**Product:** a refillable kitchen bottle that both sprays and pours cooking oil

**Who and why**
- Home cooks who want a thin film of oil on a pan or salad, and a pour for frying, from one bottle.
- They hold it in one hand, often an oily one, with a pan in the other.

**Use**
- Holds at least 450 ml to the brim.
- Sprays 0.15 to 0.30 ml a stroke, as a spread and not a jet, with ordinary olive and seed oils (40 to 80 mPa·s).
- Spraying takes no more than 35 N of hand force over 15 mm.
- To pour, the outlet opens without a second hand by 45° of tilt. It covers itself when the bottle is stood up.
- The pouring outlet can be locked shut. A locked bottle lying on its side must not leak.
- At least 18 mm of finger room wherever fingers close round a grip.

**Size and mass**
- No more than 255 mm high, on a footprint of 125 x 90 mm.
- No more than 1 kg full.

**Abuse and environment**
- Survives 100 N of hand force on the spray control with the outlet blocked, and the same 100 N on the grip.
- Washable at 70 °C. Parts that clog come out for cleaning without tools.
- Food contact to EU 10/2011.

**Must fit**
- Stock bottles with the GPI 58-400 screw neck, so that users can replace a broken one: thread up to 56.49 mm across, pitch 4.23 mm, least bore 44.6 mm.

**Volume and cost**
- 200,000 a year.
- Works cost of €3.50, bottle included.

**Maker**
- We mould plastic kitchenware and assemble it by hand.
- Our toolroom builds no unscrewing cores.
- No assembly step may wait for something to cure.

**Design reasoning**

**Where the pressure comes from**

Oil is the difficulty. At 40 to 80 mPa·s it needs about 1 MPa to break up, and I have 35 N of hand force to make it.

One way is to pump up the whole bottle. Even 0.2 MPa, acting inside a neck seal 50.6 mm across, lifts the head with 400 N. The cap's thread has to be shallow, because without an unscrewing core it must strip off its mould. The user would also have to vent the bottle before pouring. So I pressurise only the dose, with a small piston under a thumb lever.

The thumb bears 54.5 mm from the lever's pin and the piston 20.5 mm, a ratio of 2.66. At 35 N the piston gets 93 N, of which the return spring takes up to 19. On an 8 mm bore (50.3 mm²) that leaves 1.5 MPa; on 12 mm it would leave 0.65, hardly enough to open a valve. With 8 mm, a 4.19 mm stroke sweeps 0.21 ml. The lever turns 12°, so the thumb travels 11.4 mm.

**A clean start and stop**

A plain ball at the outlet opens at almost no pressure, so each stroke would begin and end in a dribble. I use a spring-loaded plunger instead. Its spring presses with 4.35 N on a 3.2 mm seat, which yields at 0.54 MPa. The oil then bears on the whole 4 mm shank and holds the valve open down to 0.35 MPa. The spring sits behind an O-ring in a room open to the bottle, so the oil never presses on the plunger from behind. Air trapped in a dry pump is only squeezed and stays well below the opening pressure. In its last 0.5 mm the piston therefore pushes the plunger open.

A swirl nozzle needs thin liquid. I choose a V-notch across a domed bore, which leaves a slit of about 0.55 x 0.15 mm and throws a level fan. A 150-mesh filter at the inlet stops what would block it. The nozzle comes out with a quarter turn and the filter's ring pulls off, both by hand.

**The blocked nozzle**

At 100 N on the lever the piston gets 266 N, less the spring: 5 MPa. A soft 3.5 x 2.1 mm hose up to the nozzle would see a hoop stress of 10.6 MPa, about the yield of LDPE. So the oil runs in welded galleries and up a rigid PP riser, 5.6 mm outside and 2.7 inside, at 8 MPa. The pump cylinder, 12 mm outside, sees 13 MPa. The lever is an acetal channel, deeper over the pump, and reaches a little over 40 MPa at its weakest section, some 35 mm from the pin.

**Pouring with one hand**

A flip cap needs the other hand. A second trigger needs its own lever, spring and linkage, which the €3.50 doesn't favour. I hang the lid on two pivots with a 16 g steel bar below them. As the bottle tips the bar stays plumb, and the spout swings out from under the lid. The shell's sloped shoulders stop the lid at 50.5°, from where its weight can draw it back.

A slider behind the head turns 12° about the head's axis and puts a bolt in front of a catch on the lid. Locked, the lid presses a silicone pad 1.3 mm onto the spout.

Air must replace the oil. A vent tube runs from the drip cup to the handle's side of the neck, the high side in pouring; at 85° of tilt its inner end is about 25 mm above the lip. When the bottle lies down, about 7 mm of oil push a 3 mm steel ball up into a cone and shut it.

**Bottle, grip and head**

PET is lighter but softens near the washing temperature, so the bottle is glass, bought with the standard neck. At 220 g it leaves room within 1 kg. A glass body 78 mm across is a poor hold for an oily hand, so the head carries a handle, with 19 mm or more between its leg and the bottle.

The screw cap, which I call the deck, carries pump and pouring tube. The collar round it carries the handle. In one piece, the band would hide the deck's side drains from any mould jaw. The deck's inner thread is 1.1 mm deep and rounded, so that it strips off a plain core with a stretch of 4%. A 0.5 mm rib squeezes the 2 mm gasket by a quarter.

**Making it**

At 200,000 a year, moulds pay for themselves. PP serves for all that is welded together, acetal for lever, slider, bolt, nozzle and piston cap, and HDPE for piston and plunger. Ultrasonic shear welds and snaps replace glue and screws, so nothing waits to cure. The shell is a cone of 6.7°, which gives its polished mould ample draft. Tubes are cut from extruded stock and the gasket is die-cut from sheet. Balls, O-rings and mesh are bought in standard sizes.

**Order of assembly**

1. Weld the nozzle holder to the deck while the deck's underside is still bare for the horn.
2. Load the valve plate with balls, spring, O-ring and plunger, and weld it under the deck.
3. Insert the piston, weld in its retainer, add spring and cap, and test the pump before the visible pieces go on.
4. Weld the deck into the collar. Pin the lever, since the shell will cover its lugs.
5. Push the vent tube into the spout, lead its other end into the deck, and weld the spout on. Fit the nozzle's O-ring.
6. Snap slider and bolt together through the shell, snap the shell down, and turn the nozzle in.
7. Click in the lid, with its weight and plug. Fit gasket, dip tube and filter, test the spray, and screw on the bottle.

**Check against the brief**

- Capacity: met, 511 ml to the brim against 450.
- Size: met, 229 mm high on 113 x 79 mm, within 255 and 125 x 90.
- Full mass: about 0.8 kg by estimate; to be weighed.
- Dose: met, 0.21 ml swept and an estimated 0.19 delivered, within 0.15 to 0.30.
- Thumb: travel met, 11.4 of 15 mm. At 30 N I expect about 1.1 MPa after friction; whether that spreads every oil within 35 N is to be tested.
- Lid: an estimated 26° of tilt starts it, against 45°; to be tested, as is its closing.
- Lock and lying bottle: to be tested. Of the pad's 1.3 mm squeeze, play and scatter can take about 0.8. With less than 7 mm of oil over it the vent can leak, so a lighter ball or a narrower cone is to be worked out.
- Finger room: met, 19 mm against 18 at the narrowest place along the handle's leg.
- 100 N on the control: the stresses above are below yield, about 32 MPa for PP and 65 for acetal. The plunger's tail then bears on the valve plate with 57 N. A slot under it would leave 1.5 mm² and 37 MPa, and HDPE yields at about 25. So the spring's room opens to the bottle through two slots beside its floor, and the tail's full 4.2 mm² takes 14 MPa. To be tested.
- 100 N on the grip: not met at the leg's tip, otherwise to be tested. A broken handle drops glass and oil, so I keep the peak to about half of PP's short-term yield, which is about 32 MPa. A handle 9.5 mm deep with a 3 mm wall would peak at 26 and stand this only as a rare overload. At 11.5 mm with a 3.5 mm wall, bending alone gives 9 MPa at the band, and I estimate a local peak of 15, with about 70 N as a lasting load. That is for a push up under the bend. Outward at the leg's tip, on an arm of 66 mm, 100 N would give about 40 MPa, above yield: the handle must get a deeper section or a shorter leg before release.
- Cleaning without tools: not met for the valves, otherwise to be tested. Nozzle and filter ring are shaped to come off by hand, but the ring's snap may prove stiff; the welded-in valves can only be rinsed through. A removable valve plate would need a seal for 5 MPa: is rinsing enough for you? Washing at 70 °C: to be tested.
- Food contact: grades still to be chosen and certified; silicone and rubber fall outside EU 10/2011 and need their own proof.
- Neck: met on nominal sizes, and nothing that enters it is more than 43.4 mm across. A PP bore this size may vary by 0.3 mm either way, so one of 56.5 mm could jam on the largest thread. The cap's bore is 56.9 mm at its tight end and clears that thread by 0.1 even at its smallest. Its own thread comes in to 54.7 mm. On a neck thread of 55.6 mm, which I take for the smallest, it holds by 0.45 mm a side, or 0.3 in the widest cap. Both are to be tested on bottles at the limit. The dip tube suits only bottles of this height, so a second one, 140 mm long, must come in the box to be cut to length; it isn't in the model yet. It would reach the floor of a bottle 26 mm taller, the most that 255 mm allows.
- Cores and curing: met; the thread strips off a plain core, and all joints are welded, pressed or snapped.
- Works cost: not costed. The stock bottle, the standard small parts, the gravity lid and the joints without screws serve it, but 32 pieces and six welds must be summed against €3.50 before release.

Three more points. The valve O-ring's drag probably raises the opening pressure to about 0.66 MPa, some 17 N at the thumb; I keep the strong spring so that the valve also shuts in a dry pump. A very slow press gives a stream and not a fan. That miss stays open: the slowest stroke that spreads is to be measured, and a stiffer valve spring tried. Tipped beyond about 160°, the bottle pours against the lid's nose; to drain it so, the lid must swing wider.

The model that follows has no removable valve plate. The question of the valves must be settled, and the handle strengthened, before it is released.

design.py (build123d, millimetres) builds the pieces and their assembly, and ends with product, the parts list, where each made piece names the folder of its shop programs. Its other words: bodies: what moves as one, the first standing still; joins: how the copies of a body hold; joints: a tree, each at 0 in the pose drawn; after: joints that move first; holds_by: the pair that keeps a setting, or hand, or load; stops: copies that meet at the end of a range; followers: pushed along until they touch; springs: their two ends; order: each copy with the way it comes from, and how far; show: about six seconds of the product at work; comes_out: pulls right out; limbs: a latch, tab or flap that bends as part of its piece; yearly: how many are made in a year; spec: the ratings, loads, sizes and flows of such a product; turn: leaves its place by turning; lead: screwed in along its way; tolerances: datums, sizes and fits that matter, by piece. Part 1 of 2:

FILE: design.py
"""Oil spray and pour bottle, 500 ml: thumb pump, gravity lid and slide lock."""
from math import atan2, cos, degrees, hypot, radians, sin, sqrt, tan

from build123d import *


SEAM = 155  # collar to shell; the heights of the head count from here, and +y is its front
WALL = 2
DRAFT, FINE_DRAFT = 1, 0.6
TIGHT = 0.09  # hard seats, each also ringed or knurled: interference on the diameter
WELD, WELD_H, LEAD = 0.25, 1.6, 0.3  # ultrasonic shear welds: interference across, depth, lead-in
SOFT_TIGHT, BITE = 0.2, 0.1  # seats of the soft tubes: interference on the diameter, height of the barb ring
ON_BASE = (Align.CENTER, Align.CENTER, Align.MIN)

# Bottle
BELLY_R, BELLY_Z, SHOULDER_R, SHOULDER_Z, SHOULDER_ROUND = 39.2, 28, 36.7, 131.5, 3
FOOT_R, FOOT_NOTCH, PUSH_UP, GLASS, FLOOR_Z, SEAM_RIDGE = 24.5, 22, 4, 2, 12, 0.15
NECK_R, NECK_BORE_R, RIM_Z = 26.8, 22.3, 143.5  # GPI 58-400 neck finish, with its least bore
PITCH, TURNS, THREAD_Z, THREAD_H, THREAD_BASE, FLANK, RUN_OUT = 4.23, 1.25, 136.2, 1.2, 2.1, 25, 20  # its thread
GASKET_D, GASKET_BORE, GASKET_T = 57.2, 47.6, 2  # 30 Shore A, 0.3 over the cap's bore
GASKET_SQUEEZE, SEAL_RIB_R, SEAL_RIB_H, GASKET_BEAD = 0.5, 25.3, 0.5, 0.7  # a narrow rib squeezes it, and a bead keeps it in the cap

# Collar and handle
HEAD_R, COLLAR_R, COLLAR_H = 35, 36.5, 22.5
HANDLE_R, HANDLE_WALL, HANDLE_BEND_Y, HANDLE_BEND_R = 11.5, 3.5, -46, 21
HANDLE_SPLAY, HANDLE_L, ROOT_BLEND, RIM_ROUND = 6, 54, 4.5, 0.6
BRACE_T, BRACES, BRACE_PITCH = 1.4, 11, 8  # ribs behind the handle's root
HANDLE_LEG = Pos(0, HANDLE_BEND_Y, -HANDLE_BEND_R) * Rot(X=-HANDLE_SPLAY) * Pos(0, -HANDLE_BEND_R, -HANDLE_L)  # centre of the round tip

# Deck
TAB_W, TAB_H, POST_W, POST_Y = 16.4, 6, 2.6, -29.3  # tab and overload post in the lever's slot
POST_L, POST_GAP, RIB_T = 5, 0.5, 1.6
SKIRT_R, CAP_THREAD_H = 28.45, 1.1  # inside thread: its bore, give or take 0.3, clears the largest 58-400 neck (56.49), and it strips off a core with 4% of stretch
DECK_R, FLANGE_R, KEY_W = 30.3, 32.7, 3  # its seat in the collar
RING_R, RING_H, BARB, BARB_Z, BARB_W, BARB_RAMP = 32.1, 4.5, 0.5, 2, 40, 30  # snap ring for the shell
SHELL_KEY_T, SHELL_KEY_ANGLES = 1.3, (-45, 45, 58, 71, 109, 122, 135, 225)  # eight keys bear each way: 20 N each at 5 Nm
DRAIN_Y, DRAIN_W, DRAIN_H = -5, 5, 2.5
DECK_Z = RIM_Z - SEAM + GASKET_T - GASKET_SQUEEZE + SEAL_RIB_H
DECK_TOP = DECK_Z + WALL

# Lever: it bears a thumb's full 100 N
LEVER_W, LEVER_H, LEVER_L, LEVER_RISE, LEVER_LIFT = 21, 6.8, 54.5, 12, 2
HUMP, HUMP_END, KEEL, KEEL_END = 1.6, 35, 2, 40  # it is deeper over the pump
KEEL_BEVEL, KEEL_BEVEL_H = 0.7, 1.4  # lead-in over the deck's tab
PIN_Y, PIN_Z, PIN_D, PIN_HEAD_D, PIN_HEAD_H, PIN_POINT, LUG_R, LUG_T = 4.5, 7, 3, 5, 1, 0.6, 3.6, 2.6  # its pin and lugs
LEVER_UNDER = LEVER_H / 2 - WALL
LUG_X = LEVER_W / 2 + 0.3
PIN_L = 2 * (LUG_X + LUG_T)

# Pump: it sweeps 0.21 ml and delivers 0.19; 30 N on the lever give 11 bar, and 100 N on a blocked nozzle 50
PUMP_Y, BORE, CYLINDER_D, FLOOR_T, RETAINER_D, RETAINER_H = -16, 8, 12, 1.5, 9.8, 2.1
STEM_D, STEM_CORE, PISTON_HEAD, NOSE_D, LIP_T, LIP_Z, LIP_ROOT = 6, 2.6, 4.4, 4.6, 0.6, 0.3, 2
LIP_TIGHT = 0.15  # the lip as moulded, over the bore's diameter
CAP_H, CAP_SEAT, CAP_BORE_H, CAP_RING, CAP_RING_H, DOME_R = 5.2, 1.5, 3.2, 0.22, 1.2, 9
ARM = PIN_Y - PUMP_Y
STROKE = (LEVER_UNDER - DOME_R + ARM * sin(radians(LEVER_RISE))) / cos(radians(LEVER_RISE)) + DOME_R - LEVER_UNDER
FLOOR_TOP = DECK_Z + FLOOR_T
PISTON_Z = FLOOR_TOP + STROKE
RETAINER_Z = PISTON_Z + PISTON_HEAD
CAP_Z = PIN_Z + LEVER_UNDER + STROKE - CAP_H
RETURN_SPRING = dict(wire=1.1, outer=15, active_coils=3, free_length=24, fitted_length=CAP_Z + CAP_SEAT - DECK_TOP)

# Outlet valve, of the pre-compression kind: its spring lies behind a seal, in a room open to the bottle. The spring yields at 5.4 bar;
# open, the valve takes no pressure from the nozzle, and it shuts at 3.5. Air can't open it, so the piston trips it to prime a dry pump
SEAT_D, PLUNGER_D, PLUNGER_HEAD, PLUNGER_H, PLUNGER_LIFT, TRIP = 3.2, 4, 1.5, 5.2, 0.8, 0.5
VALVE_SEAL, VALVE_ROOM, VALVE_ROOM_DEPTH, POCKET_DEPTH = (PLUNGER_D, 1.5), 6.6, 5.8, 13.4  # O-ring, bore and cord; the room squeezes it by 19%
VALVE_SPRING = dict(wire=0.5, outer=3.8, active_coils=7, free_length=8.6, fitted_length=POCKET_DEPTH - WELD_H - PLUNGER_H)
BALL_D, BALL_ROOM, BALL_LIFT, INLET_STOP = 4, 4.9, 1, -7.8  # inlet valve
BALL_Z = -WELD_H - BALL_LIFT - BALL_D / 2

# Spout
SPOUT_Y, SPOUT_D, SPOUT_BORE, SPOUT_WALL, MOUTH_Z = 14.5, 10, 7.4, 1.3, 62.5
CUP_R, CUP_FLOOR, CUP_Z, CUP_TOP = 10, 50.5, 52, 60
PAD_D, PAD_T, PAD_SQUEEZE, PAD_NECK, PAD_HEAD, PAD_GAP, PAD_SOCKET_L = 13, 3.4, 1.3, 4, 4.7, 2, 3.3  # 35 Shore A; the play of lid and bolt takes 0.4 of the squeeze
PAD_Z = MOUTH_Z - PAD_SQUEEZE + PAD_T

# The oil's way: two galleries under the deck, a third on it round the spout, and up the nozzle holder
GALLERY_W, GALLERY_H, DUCT_D, DUCT_ROOM, PLATE_T = 2, 1.2, 1.6, 3, 4.2
BYPASS_R, RISER_D, RISER_BORE, RISER_ROOM, HOLDER_FOOT_T, SADDLE_Z = 8.6, 5.6, 2.7, 4.4, 1.6, 9
INLET, FEED, OUTLET, DUCT, RISER = (16.2, -4.2), (4, PUMP_Y), (-2.3, PUMP_Y), (-BYPASS_R, SPOUT_Y), (0, SPOUT_Y + BYPASS_R)
SUCTION = Line(INLET, FEED), BALL_ROOM, DUCT_ROOM  # each gallery's path, and the round rooms at its ends
DELIVERY = Line(OUTLET, DUCT), VALVE_ROOM, DUCT_ROOM
BYPASS = CenterArc((0, SPOUT_Y), BYPASS_R, 90, 90), RISER_ROOM, DUCT_ROOM
HOLDER_Z = DECK_TOP + GALLERY_H + WELD_H
FOOT_TOP = Pos(*RISER, HOLDER_Z + HOLDER_FOOT_T) * Rot(X=DRAFT)

# Fan nozzle: its orifice is 0.55 x 0.15; a quarter turn frees it for cleaning
NOZZLE_Z, HOLDER_D, HOLDER_BORE, HOLDER_L, HOLDER_FLOOR, PORT_D = 20, 13.4, 10.6, 4, 2.4, 11
INSERT_D, INSERT_L, FLATS, FLATS_Z, BAYONET_H, BAYONET_ARC, CLICK = 8, 10.8, 6.5, 7.8, 1.6, 72, 0.3
STUB_D, STUB_H, GLAND_D, GLAND_H = 3, 2.4, 4.85, 1.7
NOZZLE_SEAL = (STUB_D, 1.2)  # O-ring, bore and cord; its gland squeezes it by 23%
JET_D, JET_Z, NOTCH_DEPTH, NOTCH_ANGLE = 0.6, 9.2, 0.2, 40
NOZZLE_Y = RISER[1] + HOLDER_FLOOR
NOZZLE_AT = Pos(0, NOZZLE_Y, NOZZLE_Z) * Rot(X=-90)

# Vent: from the drip cup to the handle's side of the neck, which is the high side in pouring
VENT, VENT_X, VENT_Z, VENT_KNEES, VENT_BEND_R = (-13.5, -12.5), -8.2, -5, (12, 37), 14
AIR_HOLE, VENT_BALL_D, VENT_LIFT, VENT_CONE, CAGE_D, CAGE_SLOT = 2, 3, 1.6, 25, 3.8, 1.6  # in a lying bottle 7 mm of oil roll the steel ball into its cone; suction lifts it off
VENT_BALL_Z = CAGE_D / 2 / tan(radians(VENT_CONE)) - VENT_BALL_D / 2 / sin(radians(VENT_CONE)) - VENT_LIFT
CAGE_Z = VENT_BALL_Z - sqrt(VENT_BALL_D**2 - CAGE_SLOT**2) / 2

# Tubes and filter
TUBE_D, TUBE_BORE = 3.5, 2.1
DIP_DROP, DIP_BEND_R, DIP_LEAN, DIP_RUN = 5.1, 250, 8.3, 70
FILTER_D, FILTER_H, FILTER_NECK_D, FILTER_NECK_H, FILTER_RING_D, FILTER_RING_H = 9.6, 5, 5.8, 12, 11.4, 3.4
MESH_T, MESH_SEAT, FILTER_BEAD, SOCKET_D, SOCKET_L = 0.2, 0.9, 0.25, 6, 5
DIP_TURN = Rot(Z=degrees(atan2(INLET[1], INLET[0])))  # it bows toward the middle of the floor

# Shell
TAPER, SLOT_W, SLOT_H, NOTCH_W, SILL_Z, WELL_ROUND = 6.7, 22.4, 19.7, 23.8, 35.6, 0.4
SHOULDER_Y, SHOULDER_SLOPE, RIDGE_Y, RIDGE_R, FRONT_SLOPE = -19.5, 57, -1, 10, 28
WELL_Y, CHEEK_Z, CHEEK_T = -8, 54.5, 3

# Lid: it starts to open at about 26 degrees of tilt
TOP_Z, TOP_SLOPE, LID_T, LID_GAP = 69, 11, 1.9, 0.6
BOX_W, BOX_Z, COVER_T = 22.6, 38.8, 1.8
PIVOT_Y, PIVOT_Z, PIVOT_D, PIVOT_X, CRADLE_X, PIVOT_PLAY, LID_SWING = -16.5, 58.2, 3, 14, 13.4, 0.15, 50.5
BOX_Y, BOX_WALL, WEIGHT_D, WEIGHT_L, WEIGHT_Y, WEIGHT_Z = -11.5, 1.3, 12, 18, -19.3, 44.9

# Slide lock
SLIDER_Z, RECESS_L, RECESS_H, RECESS_DEPTH = 29.5, 27, 8, 0.6
SLIDER_L, SLIDER_H, SLIDER_PROUD, SLIDER_ROUND, SLIDER_TURN = 20, 7.4, 0.7, 0.4, 12
GRIP_H, GRIP_PITCH, GRIP_RIB_R = 1.5, 1.1, 0.42
GUIDE_W, GUIDE_H, LEG_T, LEG_BARB, LEG_TIP = 7.6, 5.4, 1.1, 0.45, 1.3  # the slider's two snap legs
BOLT_Y, BOLT_W, BOLT_H, BOLT_T, FINGER_DEPTH, ARM_T, FINGER_TIP, RAMP_L, RAMP_H = 2.4, 15.2, 8.2, 2.4, 10.5, 3.2, -0.9, 2.6, 2.4
FEELER_X, FEELER_Y, FEELER_T, FEELER_H = 11.1, 20.6, 3.2, 14  # unlocked, finger and feeler clear the lid by more than its play
CATCH_X, CATCH_Z, CATCH_W, CATCH_L, GUSSET = -1.2, 30.5, 3, 3.5, 3
DETENT_ANGLE, DETENT_BROW, DETENT_H, DETENT_RAMP = 34, 0.75, 1, 38  # the slider leaves either end at about 3.5 N
LEAF_T, LEAF_H, LEAF_GAP, BUMP_R = 0.9, 5, 1.3, 0.9  # the leaves rest unbent beside a ridge, so they take no set


def slope(angle):
    return tan(radians(angle))


def head_r(z):
    """Outer radius of shell and lid."""
    return HEAD_R - z * slope(TAPER)


def turned(*outline):
    """An outline of (radius, z), revolved about z."""
    with BuildPart() as body:
        with BuildSketch(Plane.XZ):
            Polygon(*outline, align=None)
        revolve(axis=Axis.Z)
    return body.part


def peg(d, z0, z1, draft=DRAFT):
    """A drafted round that is d across at z0 and narrows toward z1."""
    return turned((0, z0), (d / 2, z0), (d / 2 - abs(z1 - z0) * slope(draft), z1), (0, z1))


def rod(d, z0, z1):
    return peg(d, z0, z1, 0)


def ringed_socket(d, floor, mouth, bite=BITE):
    """The socket for a soft tube or stem of diameter d: a tight seat, a barb ring and a lead-in."""
    r, ring = (d - SOFT_TIGHT) / 2, (floor + mouth) / 2
    return turned((0, floor), (r, floor), (r, ring), (r - bite, ring), (d / 2 + 0.25, mouth), (0, mouth))


def sectors(r0, r1, z0, z1, half):
    """Two opposite parts of a ring, each reaching half degrees to both sides of the x axis, drafted toward z1."""
    with BuildPart() as body:
        with BuildSketch(Plane.XY.offset(z0)):
            Circle(r1)
            Circle(r0, mode=Mode.SUBTRACT)
            with PolarLocations(0, 2):
                Polygon((0, 0), (r1, -r1 * slope(half)), (r1, r1 * slope(half)), align=None, mode=Mode.INTERSECT)
        extrude(amount=z1 - z0, taper=FINE_DRAFT)
    return body.part


def trench(path, start_d, end_d, grow=0):
    """The plan of a gallery between two round rooms, grown by so much all round."""
    with BuildSketch() as plan:
        SlotArc(path.edge(), GALLERY_W + 2 * grow)
        for place, d in ((path @ 0, start_d), (path @ 1, end_d)):
            with Locations(place):
                Circle(d / 2 + grow)
    return plan.sketch


def tongue(gallery):
    """The roof of a gallery: it hangs into the trench from z = 0, and is shear-welded to its walls all round."""
    with BuildPart() as body:
        extrude(trench(*gallery, WELD / 2), amount=WELD_H - LEAD, dir=(0, 0, -1))
        extrude(body.faces().sort_by(Axis.Z)[0], amount=LEAD, taper=40)
    return body.part


def head_cone(inset=0, z0=0, z1=85):
    return turned((0, z0), (head_r(z0) - inset, z0), (head_r(z1) - inset, z1), (0, z1))


def under_top(drop):
    """All that lies more than drop below the lid's sloping top."""
    with BuildPart() as body:
        with Locations(Pos(0, 0, TOP_Z - drop) * Rot(X=TOP_SLOPE)):
            Box(120, 120, 110, align=(Align.CENTER, Align.CENTER, Align.MAX))
    return body.part


def under_roof(inset, shoulder=True):
    """All below the shell's roof: steep shoulders behind, a ridge, and a slope to the front."""
    def roof(y):
        return y, TOP_Z - LID_T - LID_GAP / cos(radians(TOP_SLOPE)) + y * slope(TOP_SLOPE)
    ridge, corner = roof(RIDGE_Y), roof(SHOULDER_Y)
    back = [corner, (-60, corner[1] - (SHOULDER_Y + 60) * slope(SHOULDER_SLOPE))] if shoulder else [roof(-60)]
    with BuildPart() as body:
        with BuildSketch(Plane.YZ) as side:
            Polygon((-60, -20), (60, -20), (60, ridge[1] - (60 - RIDGE_Y) * slope(FRONT_SLOPE)), ridge, *back, align=None)
            fillet(side.vertices().sort_by(Axis.Y)[-1], RIDGE_R)
            if inset:
                offset(amount=-inset, kind=Kind.INTERSECTION)
        extrude(amount=60, both=True)
    return body.part


def thread(root, depth, z):
    """A right-hand ridge with a round crest, standing depth off the radius root (negative: inward); both ends run out."""
    out = 1 if depth > 0 else -1
    def flank(height, side):
        return root + out * height, z + side * (THREAD_BASE / 2 - height * slope(FLANK))
    brow = abs(depth) - 0.2
    with BuildPart() as body:
        with BuildLine():
            Helix(PITCH, PITCH * TURNS, root, center=(0, 0, z))
        with BuildSketch(Plane.XZ):
            with BuildLine():
                Polyline(flank(brow, 1), flank(-0.4, 1), flank(-0.4, -1), flank(brow, -1))
                ThreePointArc(flank(brow, -1), (root + depth, z), flank(brow, 1))
            make_face()
        sweep(is_frenet=True)
        for turns, way in ((0, 1), (TURNS, -1)):
            with BuildSketch(Plane(Pos(0, 0, z + PITCH * turns) * Rot(Z=360 * turns))):
                corners = ((-0.2, -1), (abs(depth) + 0.1, RUN_OUT), (3, RUN_OUT), (3, -1))
                Polygon(*(Vector(root + out * height, 0).rotate(Axis.Z, way * angle) for height, angle in corners), align=None)
            extrude(amount=0.4 * PITCH, both=True, mode=Mode.SUBTRACT)
    return body.part


def bottle_outline():
    with BuildSketch(Plane.XZ) as outline:
        with BuildLine():
            TangentArc((0, PUSH_UP), (FOOT_R - 4, 0), tangent=(1, 0))
            Polyline((FOOT_R - 4, 0), (FOOT_R, 0), (FOOT_R + 1, 1.5))
            Spline((FOOT_R + 1, 1.5), (35.2, 10.5), (BELLY_R, BELLY_Z), tangents=[(1, 0.42), (-0.025, 1)])
            Line((BELLY_R, BELLY_Z), (SHOULDER_R, SHOULDER_Z - SHOULDER_ROUND))
            RadiusArc((SHOULDER_R, SHOULDER_Z - SHOULDER_ROUND), (SHOULDER_R - SHOULDER_ROUND, SHOULDER_Z), -SHOULDER_ROUND)
            Polyline((SHOULDER_R - SHOULDER_ROUND, SHOULDER_Z), (NECK_R, SHOULDER_Z), (NECK_R, RIM_Z), (NECK_BORE_R, RIM_Z), (NECK_BORE_R, SHOULDER_Z - GLASS),
                     (SHOULDER_R - GLASS - 1, SHOULDER_Z - GLASS), (SHOULDER_R - GLASS, SHOULDER_Z - GLASS - 1), (BELLY_R - GLASS, BELLY_Z))
            Spline((BELLY_R - GLASS, BELLY_Z), (34.5, 13.5), (FOOT_R, 7.5), tangents=[(0.025, -1), (-1, 0)])
            Spline((FOOT_R, 7.5), (0, FLOOR_Z), tangents=[(-1, 0), (-1, 0)])
            Line((0, FLOOR_Z), (0, PUSH_UP))
        make_face()
    return outline.sketch


def make_bottle():
    with BuildPart() as bottle:
        revolve(bottle_outline(), Axis.Z)
        add(thread(NECK_R, THREAD_H, THREAD_Z))
        with BuildPart():  # the glass mould's seam, down both sides and round the heel
            extrude(Pos(SEAM_RIDGE, 0, -SEAM_RIDGE / 2) * bottle_outline(), amount=0.2, both=True)
            with Locations((FOOT_R + 2, 0)):
                Box(BELLY_R, 1, SHOULDER_Z - SHOULDER_ROUND, align=(Align.MIN, Align.CENTER, Align.MIN), mode=Mode.INTERSECT)
            mirror(about=Plane.YZ)
        with BuildSketch(Plane.YZ):  # a locating notch in the foot ring, at the seam
            Trapezoid(FOOT_NOTCH, 1.4, 25, align=(Align.CENTER, Align.MIN))
        extrude(amount=BELLY_R, mode=Mode.SUBTRACT)
    return bottle.part


def make_gasket():
    with BuildPart() as gasket:
        with BuildSketch():
            Circle(GASKET_D / 2)
            Circle(GASKET_BORE / 2, mode=Mode.SUBTRACT)
        extrude(amount=GASKET_T)
    return gasket.part


def handle_grip(r):
    """A half-round of radius r under the handle's rim: round the bend, down the leg, to a round tip."""
    with BuildPart() as grip:
        with BuildSketch(Plane.XZ.offset(-HANDLE_BEND_Y)):
            Circle(r)
            split(bisect_by=Plane.XZ)
        revolve(axis=Axis((0, HANDLE_BEND_Y, -HANDLE_BEND_R), (1, 0, 0)), revolution_arc=90 - HANDLE_SPLAY)
        with BuildSketch(Plane(HANDLE_LEG)):
            Circle(r)
            split(bisect_by=Plane.XZ, keep=Keep.BOTTOM)
        extrude(amount=HANDLE_L)
        with Locations(HANDLE_LEG):
            Sphere(r, arc_size2=0, arc_size3=180, align=None)
    return grip.part


def channel(r):
    """The hollow of the handle, from the band outward."""
    with BuildPart() as body:
        with BuildSketch(Plane.XZ):
            Circle(r)
        extrude(amount=-HANDLE_BEND_Y)
        add(handle_grip(r))
        add(collar_cone(20), mode=Mode.SUBTRACT)
    return body.part


def collar_cone(z1=0):
    return turned((0, -COLLAR_H), (COLLAR_R, -COLLAR_H), (HEAD_R - z1 * (COLLAR_R - HEAD_R) / COLLAR_H, z1), (0, z1))

def make_collar():
    with BuildPart() as collar:
        # band and handle, blended at the root
        add(collar_cone(20))
        with BuildSketch(Plane.XZ):
            Circle(HANDLE_R)
        extrude(amount=-HANDLE_BEND_Y)
        fillet(collar.edges().filter_by(GeomType.BSPLINE), ROOT_BLEND)
        split(bisect_by=Plane.XY, keep=Keep.BOTTOM)
        add(handle_grip(HANDLE_R))
        fillet([e for e in collar.edges() if e.geom_type != GeomType.LINE and abs(e.bounding_box().min.Z) < 0.01 and e.center().Y < -HEAD_R + 5], RIM_ROUND)
        add(channel(HANDLE_R - HANDLE_WALL), mode=Mode.SUBTRACT)
        # the bore, with a ledge and two keyways for the deck, whose flange is welded in all round
        add(turned((0, -COLLAR_H), (COLLAR_R - WALL, -COLLAR_H), (HEAD_R - WALL + 0.3, -2 * WALL), (DECK_R + 0.15, -2 * WALL), (DECK_R + 0.15, -WALL),
                   (FLANGE_R - WELD / 2, -WALL), (FLANGE_R - WELD / 2, 0), (0, 0)), mode=Mode.SUBTRACT)
        with BuildPart():  # ribs carry the handle's load up into the ledge
            with BuildSketch(Plane.XY.offset(-2 * WALL)):
                with PolarLocations(DECK_R + 0.15, BRACES, -90 - BRACE_PITCH * (BRACES - 1) / 2, BRACE_PITCH * BRACES):
                    Rectangle(6, BRACE_T, align=(Align.MIN, Align.CENTER))
            extrude(amount=2 * WALL + 2 - COLLAR_H, taper=FINE_DRAFT)
            add(turned((0, -COLLAR_H), (COLLAR_R - WALL / 2, -COLLAR_H), (HEAD_R - WALL / 2, 0), (0, 0)), mode=Mode.INTERSECT)
        with Locations((0, 0, -2 * WALL)):
            Box(2 * FLANGE_R - 0.6, KEY_W + 0.2, WALL, align=ON_BASE, mode=Mode.SUBTRACT)
    return collar.part


def spout_r(z):
    """Outer radius of the deck's pouring tube."""
    return SPOUT_D / 2 + (CUP_FLOOR - z) * slope(FINE_DRAFT)


def drains():
    """Two openings at floor level through wall and rib: water and drips run out under the collar."""
    with BuildPart() as body:
        with BuildSketch(Plane.YZ.offset(LUG_X - 0.5)):
            with Locations((DRAIN_Y, DECK_TOP + DRAIN_H / 2)):
                RectangleRounded(DRAIN_W, DRAIN_H, 0.6)
        extrude(amount=HEAD_R, taper=-FINE_DRAFT)
        mirror(about=Plane.YZ)
    return body.part

def make_deck():
    """The screw cap inside the collar, which carries the pump and the pouring tube."""
    foot, top, gasket = 0.5 - COLLAR_H, RETAINER_Z + RETAINER_H, RIM_Z - SEAM - 0.1
    lugs = [(side * (LUG_X + LUG_T / 2), PIN_Y) for side in (-1, 1)]
    with BuildPart() as deck:
        # threaded skirt with the gasket's rib and bead, sunk floor, flange and two keys
        add(turned((0, DECK_Z), (SEAL_RIB_R - 0.6, DECK_Z), (SEAL_RIB_R - 0.25, DECK_Z - SEAL_RIB_H), (SEAL_RIB_R + 0.25, DECK_Z - SEAL_RIB_H), (SEAL_RIB_R + 0.6, DECK_Z),
                   (SKIRT_R - 0.04, DECK_Z), (SKIRT_R, gasket), (SKIRT_R - GASKET_BEAD, gasket - 0.3), (SKIRT_R - GASKET_BEAD, gasket - 0.6), (SKIRT_R + 0.01, gasket - 1.2),
                   (SKIRT_R + 0.13, foot), (DECK_R - 0.1, foot), (DECK_R, -WALL), (FLANGE_R - LEAD, -WALL), (FLANGE_R, LEAD - WALL), (FLANGE_R, 0),
                   (RING_R - WALL, 0), (SKIRT_R + 0.2, -1.5), (SKIRT_R, DECK_TOP), (0, DECK_TOP)))
        add(thread(SKIRT_R, -CAP_THREAD_H, THREAD_Z - SEAM - THREAD_BASE + (SKIRT_R - NECK_R) * slope(FLANK) - 0.03))
        with Locations((-DECK_R, 0, -2 * WALL), (DECK_R, 0, -2 * WALL)):
            Box(3, KEY_W, WALL, align=ON_BASE)
        # snap ring for the shell, open at the lever and for the shell's keys
        with BuildPart():
            add(turned((RING_R - 1, BARB_Z - (1 + BARB) * slope(BARB_RAMP)), (RING_R + BARB, BARB_Z), (RING_R + BARB, BARB_Z + 0.6), (RING_R - 0.6, RING_H - 0.1), (RING_R - 1, RING_H - 0.1)))
            Box(2 * HEAD_R, BARB_W, 20, mode=Mode.INTERSECT)
            add(turned((RING_R - WALL, 0), (RING_R, 0), (RING_R - 0.05, BARB_Z + 1), (RING_R - 0.5, RING_H), (RING_R - WALL + 0.1, RING_H)))
            with BuildSketch():
                with Locations((0, PIN_Y)):
                    Rectangle(80, 2 * LUG_R)
                with Locations((0, -HEAD_R)):
                    Rectangle(SLOT_W, 20)
                with Locations(*(Rot(Z=angle) * Pos(RING_R, 0) for angle in SHELL_KEY_ANGLES)):
                    Rectangle(6, SHELL_KEY_T + 0.4)
            extrude(amount=RING_H, taper=-DRAFT, mode=Mode.SUBTRACT)
        with BuildPart():  # the tab that closes the foot of the lever's slot, with a bevelled top
            add(turned((FLANGE_R - WALL, 0), (FLANGE_R, 0), (FLANGE_R - 0.13, TAB_H - 0.6), (FLANGE_R - 0.7, TAB_H), (FLANGE_R - WALL + 0.15, TAB_H)))
            with BuildSketch():
                with Locations((0, -HEAD_R)):
                    Rectangle(TAB_W, 20)
            extrude(amount=TAB_H, taper=DRAFT, mode=Mode.INTERSECT)
        # overload post: the lever meets it only when bent, after the piston has bottomed
        with BuildSketch(Plane.XY.offset(DECK_TOP)):
            with Locations((0, POST_Y)):
                Rectangle(POST_W, POST_L, align=(Align.CENTER, Align.MIN))
        extrude(amount=PIN_Z + LEVER_UNDER - POST_GAP - DECK_TOP, taper=FINE_DRAFT)
        # lugs for the lever, on two ribs that run from wall to wall
        with BuildPart():
            with BuildSketch(Plane.XY.offset(DECK_TOP)):
                with Locations(*lugs):
                    Rectangle(RIB_T, 4 * HEAD_R)
            extrude(amount=-DECK_TOP, taper=FINE_DRAFT)
            add(rod(2 * RING_R - WALL, -WALL, 0) + rod(2 * SKIRT_R + WALL, DECK_TOP, -WALL), mode=Mode.INTERSECT)
            with BuildSketch(Plane.XY.offset(DECK_TOP)):
                with Locations(*lugs):
                    Rectangle(LUG_T + 0.3, 2 * LUG_R)
            extrude(amount=PIN_Z + LUG_R - DECK_TOP, taper=FINE_DRAFT)
            with Locations(Plane.YZ * Pos(PIN_Y, PIN_Z)):
                Cylinder((PIN_D - TIGHT) / 2, 40, mode=Mode.SUBTRACT)
        add(drains(), mode=Mode.SUBTRACT)
        # tongues for the valve plate, the pouring tube, and the trench that the nozzle holder roofs
        with Locations((0, 0, DECK_Z)):
            add(tongue(SUCTION) + tongue(DELIVERY))
        with BuildSketch(Plane.XY.offset(DECK_TOP)):
            add(trench(*BYPASS, HOLDER_FOOT_T))
            Polygon((0, SPOUT_Y), DUCT, BYPASS[0] @ 0.5, RISER, align=None)
        extrude(amount=HOLDER_Z - DECK_TOP)
        with Locations((0, SPOUT_Y)):
            add(turned((0, DECK_TOP), (spout_r(DECK_TOP), DECK_TOP), (spout_r(CUP_FLOOR - LEAD), CUP_FLOOR - LEAD), (SPOUT_D / 2 - LEAD, CUP_FLOOR), (0, CUP_FLOOR)))
            add(peg(SPOUT_BORE, CUP_FLOOR, DECK_Z, -FINE_DRAFT), mode=Mode.SUBTRACT)
        extrude(Pos(0, 0, HOLDER_Z) * trench(*BYPASS), amount=DECK_TOP - HOLDER_Z, taper=DRAFT, mode=Mode.SUBTRACT)
        with Locations(VENT):  # socket for the vent tube, over the cone for its ball
            add(peg(SOCKET_D + 0.8, DECK_TOP, VENT_Z + SOCKET_L))
            add(turned((0, DECK_Z), (CAGE_D / 2, DECK_Z), (AIR_HOLE / 2, DECK_Z + (CAGE_D - AIR_HOLE) / 2 / slope(VENT_CONE)), (AIR_HOLE / 2, VENT_Z), (0, VENT_Z)), mode=Mode.SUBTRACT)
            add(ringed_socket(TUBE_D, VENT_Z, VENT_Z + SOCKET_L), mode=Mode.SUBTRACT)
        # cylinder, parallel over the stroke, with a lead-in for the piston's lip; in its floor a groove joins the feed hole to the outlet's seat
        with Locations((0, PUMP_Y)):
            add(peg(CYLINDER_D + 0.3, DECK_TOP, top))
            add(turned((0, FLOOR_TOP), (BORE / 2, FLOOR_TOP), (BORE / 2, PISTON_Z + 1), (BORE / 2 + 0.03, RETAINER_Z - 0.9), (BORE / 2 + 0.35, RETAINER_Z),
                       (RETAINER_D / 2, RETAINER_Z), (RETAINER_D / 2, top), (0, top)), mode=Mode.SUBTRACT)
        with BuildSketch(Plane.XY.offset(FLOOR_TOP)):
            SlotArc(Edge.make_line(FEED, OUTLET), DUCT_D - 0.3)
        extrude(amount=-0.6, mode=Mode.SUBTRACT)
        for place, d, end in ((FEED, DUCT_D, FLOOR_TOP), (OUTLET, SEAT_D, FLOOR_TOP), (DUCT, DUCT_D, DECK_TOP)):
            add(Pos(place) * rod(d, DECK_Z - WELD_H, end), mode=Mode.SUBTRACT)
    return deck.part


def make_valve_plate():
    """All of it lies within 43.4 across, so it enters the least neck."""
    room, apex, end, pocket = BALL_ROOM / 2 - 0.1, BALL_Z - BALL_D / sqrt(2), INLET_STOP - SOCKET_L, -POCKET_DEPTH - FLOOR_T
    with BuildPart() as plate:
        with BuildSketch():
            add(trench(*SUCTION, WALL))
            add(trench(*DELIVERY, WALL))
            add(trench(Edge.make_line(OUTLET, VENT), VALVE_ROOM, CAGE_D + 2.2, 0.2))
        extrude(amount=-PLATE_T, taper=DRAFT)
        with Locations(INLET):  # ball seat and dip tube socket
            add(turned((0, -PLATE_T), (4.1, -PLATE_T), (4, -5.4), (SOCKET_D / 2 + 0.1, INLET_STOP + 0.4), (SOCKET_D / 2, end), (0, end)))
            add(turned((0, 0), (room + 0.06, 0), (room, apex + room), (1, apex + 1), (1, INLET_STOP), (0, INLET_STOP)), mode=Mode.SUBTRACT)
            add(ringed_socket(TUBE_D, INLET_STOP, end), mode=Mode.SUBTRACT)
        with Locations(OUTLET):  # the outlet's room with its O-ring, and the spring's pocket, which two slots beside its floor open to the bottle
            add(turned((0, -PLATE_T), (5, -PLATE_T), (4.9, -VALVE_ROOM_DEPTH - 1), (3.6, -VALVE_ROOM_DEPTH - 2.2), (3.45, pocket), (0, pocket)))
            add(peg(VALVE_ROOM - 0.1, -WELD_H, -VALVE_ROOM_DEPTH, FINE_DRAFT) + peg(PLUNGER_D + 0.2, -VALVE_ROOM_DEPTH, -POCKET_DEPTH, FINE_DRAFT), mode=Mode.SUBTRACT)
        with BuildSketch(Plane.XY.offset(pocket)):
            with Locations(OUTLET):
                Rectangle(2 * PLUNGER_D, 1.2)
                Circle(PLUNGER_D / 2 - 0.1, mode=Mode.SUBTRACT)  # the floor stays whole under spring and tail
        extrude(amount=FLOOR_T + 2, taper=FINE_DRAFT, mode=Mode.SUBTRACT)
        with Locations(VENT):  # the slotted cage of the vent's ball
            add(rod(CAGE_D, CAGE_Z, 0), mode=Mode.SUBTRACT)
        with BuildSketch(Plane.XY.offset(-PLATE_T)):
            with Locations(Pos(VENT) * Pos(0, CAGE_D / 2 - 0.3)):
                Rectangle(CAGE_SLOT, 2 * CAGE_D, align=(Align.CENTER, Align.MAX))
        extrude(amount=PLATE_T, mode=Mode.SUBTRACT)
        for gallery in (SUCTION, DELIVERY):
            extrude(trench(*gallery), amount=-WELD_H - GALLERY_H, taper=FINE_DRAFT, mode=Mode.SUBTRACT)
    return plate.part


def make_piston():
    """A cup whose thin lip the oil spreads against the bore; its nose bottoms on the cylinder's floor."""
    r, lip, stem, neck = BORE / 2 - 0.12, (BORE + LIP_TIGHT) / 2, STEM_D / 2, CAP_Z - PISTON_Z
    top = neck + CAP_BORE_H
    with BuildPart() as piston:
        add(turned((0, 0), (NOSE_D / 2, 0), (NOSE_D / 2 + 0.05, LIP_ROOT), (r - LIP_T - 0.25, LIP_ROOT), (lip - LIP_T, LIP_Z), (lip, LIP_Z), (lip, LIP_Z + 0.3), (r, LIP_ROOT),
                   (r - 0.03, PISTON_HEAD), (stem + 0.07, PISTON_HEAD), (stem, neck - 0.1), (stem, top - 0.8), (stem - 0.3, top), (0, top)))
        add(rod(2 * r, neck - 0.1, neck + CAP_RING_H + 0.1) - rod(STEM_D - 2 * CAP_RING, 0, top), mode=Mode.SUBTRACT)  # groove for the cap's ring
        add(peg(STEM_CORE, top, LIP_ROOT + 1), mode=Mode.SUBTRACT)
    return piston.part


def o_ring(bore, cord):
    with BuildPart() as ring:
        Torus((bore + cord) / 2, cord / 2)
    return ring.part


def make_valve_o_ring():
    return o_ring(*VALVE_SEAL)


def make_nozzle_o_ring():
    return o_ring(*NOZZLE_SEAL)


def make_retainer():
    with BuildPart() as retainer:
        Cylinder((RETAINER_D + WELD) / 2, RETAINER_H, align=ON_BASE)
        chamfer(retainer.edges().group_by(Axis.Z)[0], LEAD)
        with BuildSketch():
            Circle(STEM_D / 2 + 0.17)
            SlotOverall(STEM_D + 1.8, 1.2)  # lets the air out from behind the piston
        extrude(amount=RETAINER_H, mode=Mode.SUBTRACT)
    return retainer.part


def make_piston_cap():
    flange, spigot = RETURN_SPRING["outer"] / 2 + 0.2, RETURN_SPRING["outer"] / 2 - RETURN_SPRING["wire"] - 0.15
    bore, ring, crown = (STEM_D - TIGHT) / 2, STEM_D / 2 - CAP_RING, 4.5
    brow = (crown, CAP_H - DOME_R + sqrt(DOME_R**2 - crown**2))
    with BuildPart() as cap:
        with BuildSketch(Plane.XZ):
            with BuildLine():
                Polyline((0, CAP_H), (0, CAP_BORE_H), (bore, CAP_BORE_H), (bore, CAP_RING_H), (ring, CAP_RING_H), (ring, 0.6), (bore + 0.1, 0),
                         (spigot, 0), (spigot, CAP_SEAT), (flange, CAP_SEAT), (flange, CAP_SEAT + 1.3), brow)
                RadiusArc(brow, (0, CAP_H), -DOME_R)
            make_face()
        revolve(axis=Axis.Z)
    return cap.part


def coil(wire, outer, fitted_length, **_):
    with BuildPart() as spring:
        Cylinder(outer / 2, fitted_length, align=ON_BASE)
        Cylinder(outer / 2 - wire, fitted_length, align=ON_BASE, mode=Mode.SUBTRACT)
    return spring.part


def make_return_spring():
    return coil(**RETURN_SPRING)


def make_valve_spring():
    return coil(**VALVE_SPRING)


def ball(d):
    with BuildPart() as body:
        Sphere(d / 2)
    return body.part


def make_inlet_ball():
    return ball(BALL_D)


def make_vent_ball():
    return ball(VENT_BALL_D)


def make_plunger():
    """A cone on the seat's edge at z = 0, with a pin for the piston to trip, a shank that slides in the O-ring, and a tail that ends the lift."""
    r, head, seat, pin = PLUNGER_D / 2, PLUNGER_D / 2 + 0.5, SEAT_D / 2, 0.7
    tail, tip = WELD_H + PLUNGER_LIFT - POCKET_DEPTH, WELD_H + FLOOR_T + TRIP
    with BuildPart() as plunger:
        add(turned((0, tail), (1.15, tail), (1.3, -PLUNGER_H), (r - 0.2, -PLUNGER_H), (r, 0.3 - PLUNGER_H), (r, -PLUNGER_HEAD), (head, -PLUNGER_HEAD), (head, seat - head),
                   (pin, seat - pin), (pin, tip), (0, tip)))
    return plunger.part


def lever_plan(inset, top):
    """The lever's outline, drafted from its keel up to top."""
    with BuildPart() as body:
        with BuildSketch(Plane.XY.offset(-LEVER_H / 2 - KEEL)):
            SlotCenterPoint((0, 0), (0, -LEVER_L), LEVER_W - 2 * inset)
        extrude(amount=top + LEVER_H / 2 + KEEL, taper=DRAFT)
    return body.part


def over_keel():
    """All above the lever's lower edge."""
    low = -LEVER_H / 2
    with BuildPart() as body:
        with BuildSketch(Plane.YZ):
            Polygon((40, low), (40, 40), (-100, 40), (-100, low), (-KEEL_END, low), (-ARM - 3, low - KEEL), (-ARM + 5, low - KEEL), (-LUG_R, low), align=None)
        extrude(amount=40, both=True)
    return body.part


def keel_bevels():
    """Inside the lower edge of both walls, along the keel's rear slope: they guide the lever over the deck's tab."""
    run = Vector(0, KEEL_END - ARM - 3, -KEEL)
    with BuildPart() as body:
        with BuildSketch(Plane.XZ.offset(KEEL_END)):
            with Locations((0, -LEVER_H / 2)):
                Trapezoid(LEVER_W - 2 * (WALL - KEEL_BEVEL), 2 * KEEL_BEVEL_H, degrees(atan2(KEEL_BEVEL_H, KEEL_BEVEL)), align=(Align.CENTER, Align.MIN))
        extrude(amount=run.length, dir=run.normalized())
    return body.part


def make_lever():
    ear = LEVER_H / 2
    with BuildPart() as lever:
        add(lever_plan(0, ear))
        fillet(lever.edges().group_by(Axis.Z)[-1], 1)
        add(lever_plan(WALL, LEVER_UNDER), mode=Mode.SUBTRACT)
        with BuildPart(mode=Mode.SUBTRACT):  # the front ends in two ears
            add(lever_plan(WALL, ear))
            split(bisect_by=Plane.XZ.offset(ear), keep=Keep.BOTTOM)
        with BuildSketch(Plane.YZ):
            Polygon((ear + 0.2, -ear), (ear, ear - 2), (ear - 2, ear), (ear - 2, 10), (-80, 10), (-80, -10), (ear + 0.2, -10), align=None)
            Circle(PIN_D / 2 + 0.1, mode=Mode.SUBTRACT)
        extrude(amount=LEVER_W, both=True, mode=Mode.INTERSECT)
        add(over_keel(), mode=Mode.INTERSECT)
        add(keel_bevels(), mode=Mode.SUBTRACT)
        with BuildSketch(Plane.YZ):  # a hump thickens the top over the cap
            with Locations((0, ear)):
                Polygon((-HUMP_END, 0), (-ARM + 13, 0), (-ARM + 6, HUMP), (-ARM - 7, HUMP), align=None)
        extrude(amount=LEVER_W / 2 - 1.3, both=True)
    return lever.part


def make_pin():
    """Its shank is knurled under the head, where it sits in the first lug."""
    r = PIN_D / 2
    with BuildPart() as pin:
        add(turned((0, -PIN_L), (r - PIN_POINT / 2, -PIN_L), (r, PIN_POINT - PIN_L), (r, 0), (PIN_HEAD_D / 2, 0), (PIN_HEAD_D / 2, PIN_HEAD_H), (0, PIN_HEAD_H)))
        fillet(pin.edges().group_by(Axis.Z)[-1], 0.4)
    return pin.part


def hose(path, d, bore):
    with BuildPart() as tube:
        with BuildSketch(Plane(path @ 0, z_dir=path % 0)):
            Circle(d / 2)
            Circle(bore / 2, mode=Mode.SUBTRACT)
        sweep(path=path)
    return tube.part


def dip_path():
    with BuildLine(Plane.XZ) as path:
        Line((0, 0), (0, -DIP_DROP))
        bend = CenterArc((-DIP_BEND_R, -DIP_DROP), DIP_BEND_R, 0, -DIP_LEAN)
        PolarLine(bend @ 1, DIP_RUN, -90 - DIP_LEAN)
    return path.wire()


def make_dip_tube():
    return hose(dip_path(), TUBE_D, TUBE_BORE)


def vent_corners():
    return [Vector(*VENT, VENT_Z), Vector(*VENT, VENT_KNEES[0]), Vector(VENT_X, SPOUT_Y, VENT_KNEES[1]), Vector(VENT_X, SPOUT_Y, CUP_FLOOR - 0.5)]


def make_vent_tube():
    with BuildLine() as path:
        FilletPolyline(*vent_corners(), radius=VENT_BEND_R)
    return hose(path.wire(), TUBE_D, TUBE_BORE)


def make_filter_housing():
    r, top = FILTER_D / 2, FILTER_H + FILTER_NECK_H
    with BuildPart() as housing:
        add(turned((r - 1.2, 0), (r - LEAD, 0), (r, LEAD), (r, 1.2), (r - FILTER_BEAD, 1.3), (r - FILTER_BEAD, 2.3), (r, 2.5), (r - 0.05, FILTER_H - 0.5), (r - 0.5, FILTER_H),
                   (FILTER_NECK_D / 2 + 0.1, FILTER_H), (FILTER_NECK_D / 2 - 0.05, top), (1.1, top), (1.1, top - SOCKET_L), (1.3, FILTER_H - 1.2), (r - 1.3, FILTER_H - 1.2)))
        add(ringed_socket(TUBE_D, top - SOCKET_L, top), mode=Mode.SUBTRACT)
    return housing.part

def make_filter_ring():
    """Its bead sits in the housing's groove; it pulls off to clean the mesh."""
    r, bore, bead = FILTER_RING_D / 2, (FILTER_D - TIGHT) / 2, FILTER_D / 2 - FILTER_BEAD
    with BuildPart() as ring:
        add(turned((bore - 1.1, 0), (r - 0.4, 0), (r - 0.05, 0.4), (r, FILTER_RING_H), (bore + 0.1, FILTER_RING_H), (bead, FILTER_RING_H - 0.4), (bead, FILTER_RING_H - 0.95),
                   (bore, FILTER_RING_H - 1.1), (bore, MESH_SEAT), (bore - 1.1, MESH_SEAT)))
    return ring.part


def make_mesh():
    with BuildPart() as mesh:
        with BuildSketch():
            Circle(FILTER_D / 2 - FILTER_BEAD - 0.05)
            with GridLocations(1.1, 1.1, 5, 5):  # woven wire drawn as a coarse grid
                Rectangle(0.8, 0.8, mode=Mode.SUBTRACT)
        extrude(amount=MESH_T)
    return mesh.part


def make_spout():
    """Lip and drip cup; its sleeve is welded over the pouring tube, 1.5 under the cup's floor."""
    floor, foot, r, seat = CUP_FLOOR, CUP_FLOOR - SOCKET_L, SPOUT_D / 2, (SPOUT_D - WELD) / 2
    with BuildPart() as spout:
        add(turned((0, foot), (r + SPOUT_WALL, foot), (r + SPOUT_WALL + 0.1, floor), (CUP_R - 0.05, floor), (CUP_R, CUP_Z),
                   (CUP_R - 0.15, CUP_TOP), (CUP_R - 1.2, CUP_TOP), (CUP_R - 1.4, CUP_Z), (r + 0.2, CUP_Z), (r - 0.15, MOUTH_Z), (0, MOUTH_Z)))
        with Locations((VENT_X, 0)):
            add(peg(SOCKET_D + 0.2, CUP_Z, foot))
            add(ringed_socket(TUBE_D, floor, foot), mode=Mode.SUBTRACT)
        with Locations((VENT_X + 0.7, 0)):  # air goes in and drips run back here
            add(rod(AIR_HOLE - 0.2, floor, CUP_Z), mode=Mode.SUBTRACT)
        add(turned((0, foot), (r + 0.2, foot), (r + 0.05, floor - WELD_H - LEAD), (seat, floor - WELD_H), (seat, floor), (0, floor)), mode=Mode.SUBTRACT)
        add(peg(SPOUT_BORE, floor, MOUTH_Z, -FINE_DRAFT), mode=Mode.SUBTRACT)
    return spout.part

def bayonet_windows():
    """The room behind the holder's two ledges, open to its back; a rib at the way in clicks behind each lug."""
    with BuildPart() as body:
        add(Rot(Z=7) * sectors(INSERT_D / 2 - 0.05, HOLDER_BORE / 2 + 0.05, -HOLDER_FLOOR, BAYONET_H + 0.05, BAYONET_ARC / 2 + 8))
        with PolarLocations(HOLDER_BORE / 2 + 0.65 - CLICK, 2, BAYONET_ARC / 2 + 7):
            add(peg(1.6, BAYONET_H + 0.1, -HOLDER_FLOOR), mode=Mode.SUBTRACT)
    return body.part


def make_nozzle_holder():
    """A rigid riser, welded over the deck's trench; a saddle steadies it on the pouring tube, and its barrel takes the nozzle."""
    with BuildPart() as barrel:
        add(peg(HOLDER_D, -HOLDER_FLOOR, HOLDER_L))
        add(peg(HOLDER_BORE, 0, HOLDER_L, -DRAFT), mode=Mode.SUBTRACT)
        add(sectors(INSERT_D / 2 + 0.05, HOLDER_BORE / 2 + 0.5, 0, HOLDER_L, BAYONET_ARC / 2 + 14))
        add(bayonet_windows(), mode=Mode.SUBTRACT)
        add(rod(STUB_D, 0, STUB_H))
    with BuildPart() as holder:
        with Locations((0, 0, HOLDER_Z)):
            add(tongue(BYPASS))
        with BuildSketch(Plane.XY.offset(HOLDER_Z)):
            add(trench(*BYPASS, 0.7))
        extrude(amount=2 * HOLDER_FOOT_T)
        split(bisect_by=Plane(FOOT_TOP), keep=Keep.BOTTOM)
        with BuildSketch(Plane.XZ.offset(-RISER[1])):
            with Locations((0, SADDLE_Z)):
                Rectangle(SPOUT_D - 1, WALL)
        extrude(amount=BYPASS_R / 2, taper=DRAFT)
        add(Pos(0, SPOUT_Y) * rod(2 * spout_r(SADDLE_Z) + 0.1, SADDLE_Z - WALL, SADDLE_Z + WALL), mode=Mode.SUBTRACT)
        with Locations(RISER):
            add(rod(RISER_D, HOLDER_Z, NOZZLE_Z + 4.5))
        add(NOZZLE_AT * barrel.part)
        add(Pos(RISER) * peg(RISER_BORE, HOLDER_Z - WELD_H, NOZZLE_Z + 0.9, FINE_DRAFT) + NOZZLE_AT * rod(DUCT_D - 0.1, -HOLDER_FLOOR, STUB_H), mode=Mode.SUBTRACT)
    return holder.part


def make_nozzle():
    """Two bayonet lugs hold it, and its head fills the shell's port and stands proud; a V-notch across its domed bore spreads the thick oil into a level fan."""
    r, head, root = INSERT_D / 2 - 0.05, PORT_D / 2 - 0.2, JET_Z + JET_D / 2 - NOTCH_DEPTH
    mouth = (INSERT_L - root) * slope(NOTCH_ANGLE / 2)
    with BuildPart() as nozzle:
        add(turned((0, 0), (r - LEAD, 0), (r, LEAD), (r, HOLDER_L + 0.2), (head, HOLDER_L + 0.2), (head - 0.07, INSERT_L - 0.6), (head - 0.6, INSERT_L), (0, INSERT_L)))
        add(sectors(r - 0.5, HOLDER_BORE / 2 - 0.15, 0, BAYONET_H, BAYONET_ARC / 2))
        add(turned((0, 0), (GLAND_D / 2 + 0.2, 0), (GLAND_D / 2, 0.3), (GLAND_D / 2, GLAND_H), (STUB_D / 2 + 0.1, GLAND_H), (STUB_D / 2 + 0.1, STUB_H + 0.3),
                   (1.1, STUB_H + 0.6), (1, JET_Z - 1.4), (JET_D / 2, JET_Z - 0.5), (JET_D / 2, JET_Z), (0, JET_Z)), mode=Mode.SUBTRACT)
        with Locations((0, 0, JET_Z)):
            Sphere(JET_D / 2, mode=Mode.SUBTRACT)
        with BuildSketch(Plane.YZ):  # the notch, and two flats for the fingers
            Polygon((0, root), (mouth, INSERT_L), (-mouth, INSERT_L), align=None)
            Polygon((FLATS / 2, FLATS_Z), (PORT_D, FLATS_Z), (PORT_D, INSERT_L), (FLATS / 2 - 0.1, INSERT_L), align=None)
            mirror(about=Plane.YZ)
        extrude(amount=INSERT_D, both=True, mode=Mode.SUBTRACT)
    return nozzle.part


def well():
    """The opening in which the lid's skirt swings."""
    with BuildPart() as body:
        with BuildSketch(Plane.XY.offset(SILL_Z)):
            with Locations((0, WELL_Y)):
                Rectangle(NOTCH_W, 40, align=(Align.CENTER, Align.MAX))
        extrude(amount=45, taper=-DRAFT)
        fillet(body.edges().filter_by(Axis.Y).group_by(Axis.Z)[0], 1)
    return body.part


def on_wall(z):
    """A frame on the back of the shell at height z: x sideways, y into the head, z up the wall."""
    return Pos(0, -head_r(z), z) * Rot(X=-TAPER)


def windows():
    """Lever slot, slider recess and the slot in its floor."""
    half_turn = radians(SLIDER_TURN / 2)
    slide = GUIDE_W * cos(half_turn) + 2 * (head_r(SLIDER_Z - GUIDE_H / 2) - RECESS_DEPTH) * sin(half_turn)
    with BuildPart() as body:
        with BuildSketch(Plane.XZ):
            with Locations((0, SLIDER_Z)):
                SlotOverall(RECESS_L, RECESS_H)
        extrude(amount=2 * HEAD_R)
        add(head_cone(RECESS_DEPTH), mode=Mode.SUBTRACT)
        with BuildSketch(Plane.XZ.offset(25)):
            with Locations((0, SLOT_H / 2 - 1)):
                RectangleRounded(SLOT_W, SLOT_H + 2, 0.8)
            with Locations((0, SLIDER_Z - 0.15)):
                Rectangle(slide, GUIDE_H + 0.5)
        extrude(amount=2 * HEAD_R - 25)
    return body.part


def cradles():
    """Two grooves with a lead-in, which end in the seats of the lid's pivots."""
    r = PIVOT_D / 2 + PIVOT_PLAY
    with BuildPart() as body:
        with BuildSketch(Plane.YZ):
            with Locations((PIVOT_Y, PIVOT_Z)):
                Circle(r)
                Polygon((-r, 0), (r, 0), (r + 0.3, 10), (-r - 0.3, 10), align=None)
        extrude(amount=20, both=True)
        with BuildSketch(Plane.XZ):
            with Locations((0, PIVOT_Z)):
                Polygon((-CRADLE_X, -2), (CRADLE_X, -2), (CRADLE_X, 2.2), (PIVOT_X + 1, 10), (-PIVOT_X - 1, 10), (-CRADLE_X, 2.2), align=None)
        extrude(amount=HEAD_R, mode=Mode.INTERSECT)
    return body.part


def spout_hole():
    return Pos(0, SPOUT_Y) * peg(2 * CUP_R + 0.3, CUP_Z - 3, TOP_Z, -DRAFT)


def make_shell():
    with BuildPart() as shell:
        add(head_cone())
        add(under_roof(0), mode=Mode.INTERSECT)
        fillet([e for e in shell.edges() if e.bounding_box().min.Z > SILL_Z and e.geom_type != GeomType.LINE], 0.6)
        with BuildPart(mode=Mode.SUBTRACT):  # the room inside, less what stands in it
            add(head_cone(WALL))
            with BuildPart(mode=Mode.SUBTRACT):  # a ramped ledge at each side, drawn down by the deck's barbs
                add(turned((HEAD_R, 0), (RING_R + 0.5, 0), (RING_R + 0.1, 0.6), (RING_R + 0.1, BARB_Z - (BARB - 0.1) * slope(BARB_RAMP)), (RING_R + BARB + 1, BARB_Z + slope(BARB_RAMP))))
                Box(2 * HEAD_R, BARB_W, 20, mode=Mode.INTERSECT)
            add(under_roof(WALL), mode=Mode.INTERSECT)
            with BuildSketch(Plane.XY.offset(CHEEK_Z)):  # cheeks for the lid's pivots
                with Locations((0, PIVOT_Y + 4.5)):
                    Rectangle(NOTCH_W + 2 * CHEEK_T, 25, align=(Align.CENTER, Align.MAX))
            extrude(amount=20, taper=-DRAFT, mode=Mode.SUBTRACT)
            with BuildSketch():  # keys stand in the gaps of the deck's ring, so that the head can be unscrewed by its shell
                with Locations((0, PIN_Y)), GridLocations(2 * HEAD_R, 2 * LUG_R - SHELL_KEY_T - 0.4, 2, 2):
                    Rectangle(2 * (HEAD_R - RING_R + WALL + 0.5), SHELL_KEY_T)
                with Locations(*(Rot(Z=angle) * Pos(HEAD_R, 0) for angle in SHELL_KEY_ANGLES)):
                    Rectangle(2 * (HEAD_R - RING_R + WALL), SHELL_KEY_T)
            extrude(amount=35, taper=-FINE_DRAFT, mode=Mode.SUBTRACT)
            half = (head_r(SLIDER_Z) - WALL) * radians(SLIDER_TURN / 2) - BUMP_R / 2
            flank = [(half + 1 / slope(DETENT_RAMP), -1), (half - DETENT_BROW / slope(DETENT_RAMP), DETENT_BROW)]
            for side in (-1, 1):  # peaked detent ridges: the bolt's leaves rest at one steep flank or the other
                with BuildSketch(Plane(Rot(Z=side * DETENT_ANGLE) * on_wall(SLIDER_Z) * Pos(0, WALL, -5))):
                    Polygon(*flank, (0, DETENT_H), *((-x, y) for x, y in flank[::-1]), align=None)
                extrude(amount=45, mode=Mode.SUBTRACT)
        add(well(), mode=Mode.SUBTRACT)
        rim = shell.edges(Select.LAST).filter_by_position(Axis.X, -NOTCH_W / 2 - 0.5, NOTCH_W / 2 + 0.5)
        fillet(rim.filter_by(lambda e: hypot(e.center().X, e.center().Y) > head_r(e.center().Z) - 0.1), WELL_ROUND)
        add(windows(), mode=Mode.SUBTRACT)
        add(cradles(), mode=Mode.SUBTRACT)  # the lid's pivots click under a ledge at each side
        with Locations((0, PIVOT_Y, PIVOT_Z + PIVOT_D / 2 + PIVOT_PLAY)), GridLocations(2 * CRADLE_X + 3, 1, 2, 1):
            Box(3, PIVOT_D + 0.6, 8, align=(Align.CENTER, Align.CENTER, Align.MAX), mode=Mode.SUBTRACT)
        add(spout_hole(), mode=Mode.SUBTRACT)  # holes for spout and nozzle
        add(NOZZLE_AT * rod(PORT_D, 0, INSERT_L), mode=Mode.SUBTRACT)
    return shell.part


def box_prism(inset, draft, z0=BOX_Z, height=35):
    """The plan of the lid's weight box, drafted upward."""
    with BuildPart() as body:
        with BuildSketch(Plane.XY.offset(z0)):
            with Locations((0, BOX_Y - inset)):
                Rectangle(BOX_W - 2 * inset, 30, align=(Align.CENTER, Align.MAX))
        extrude(amount=height, taper=draft)
    return body.part
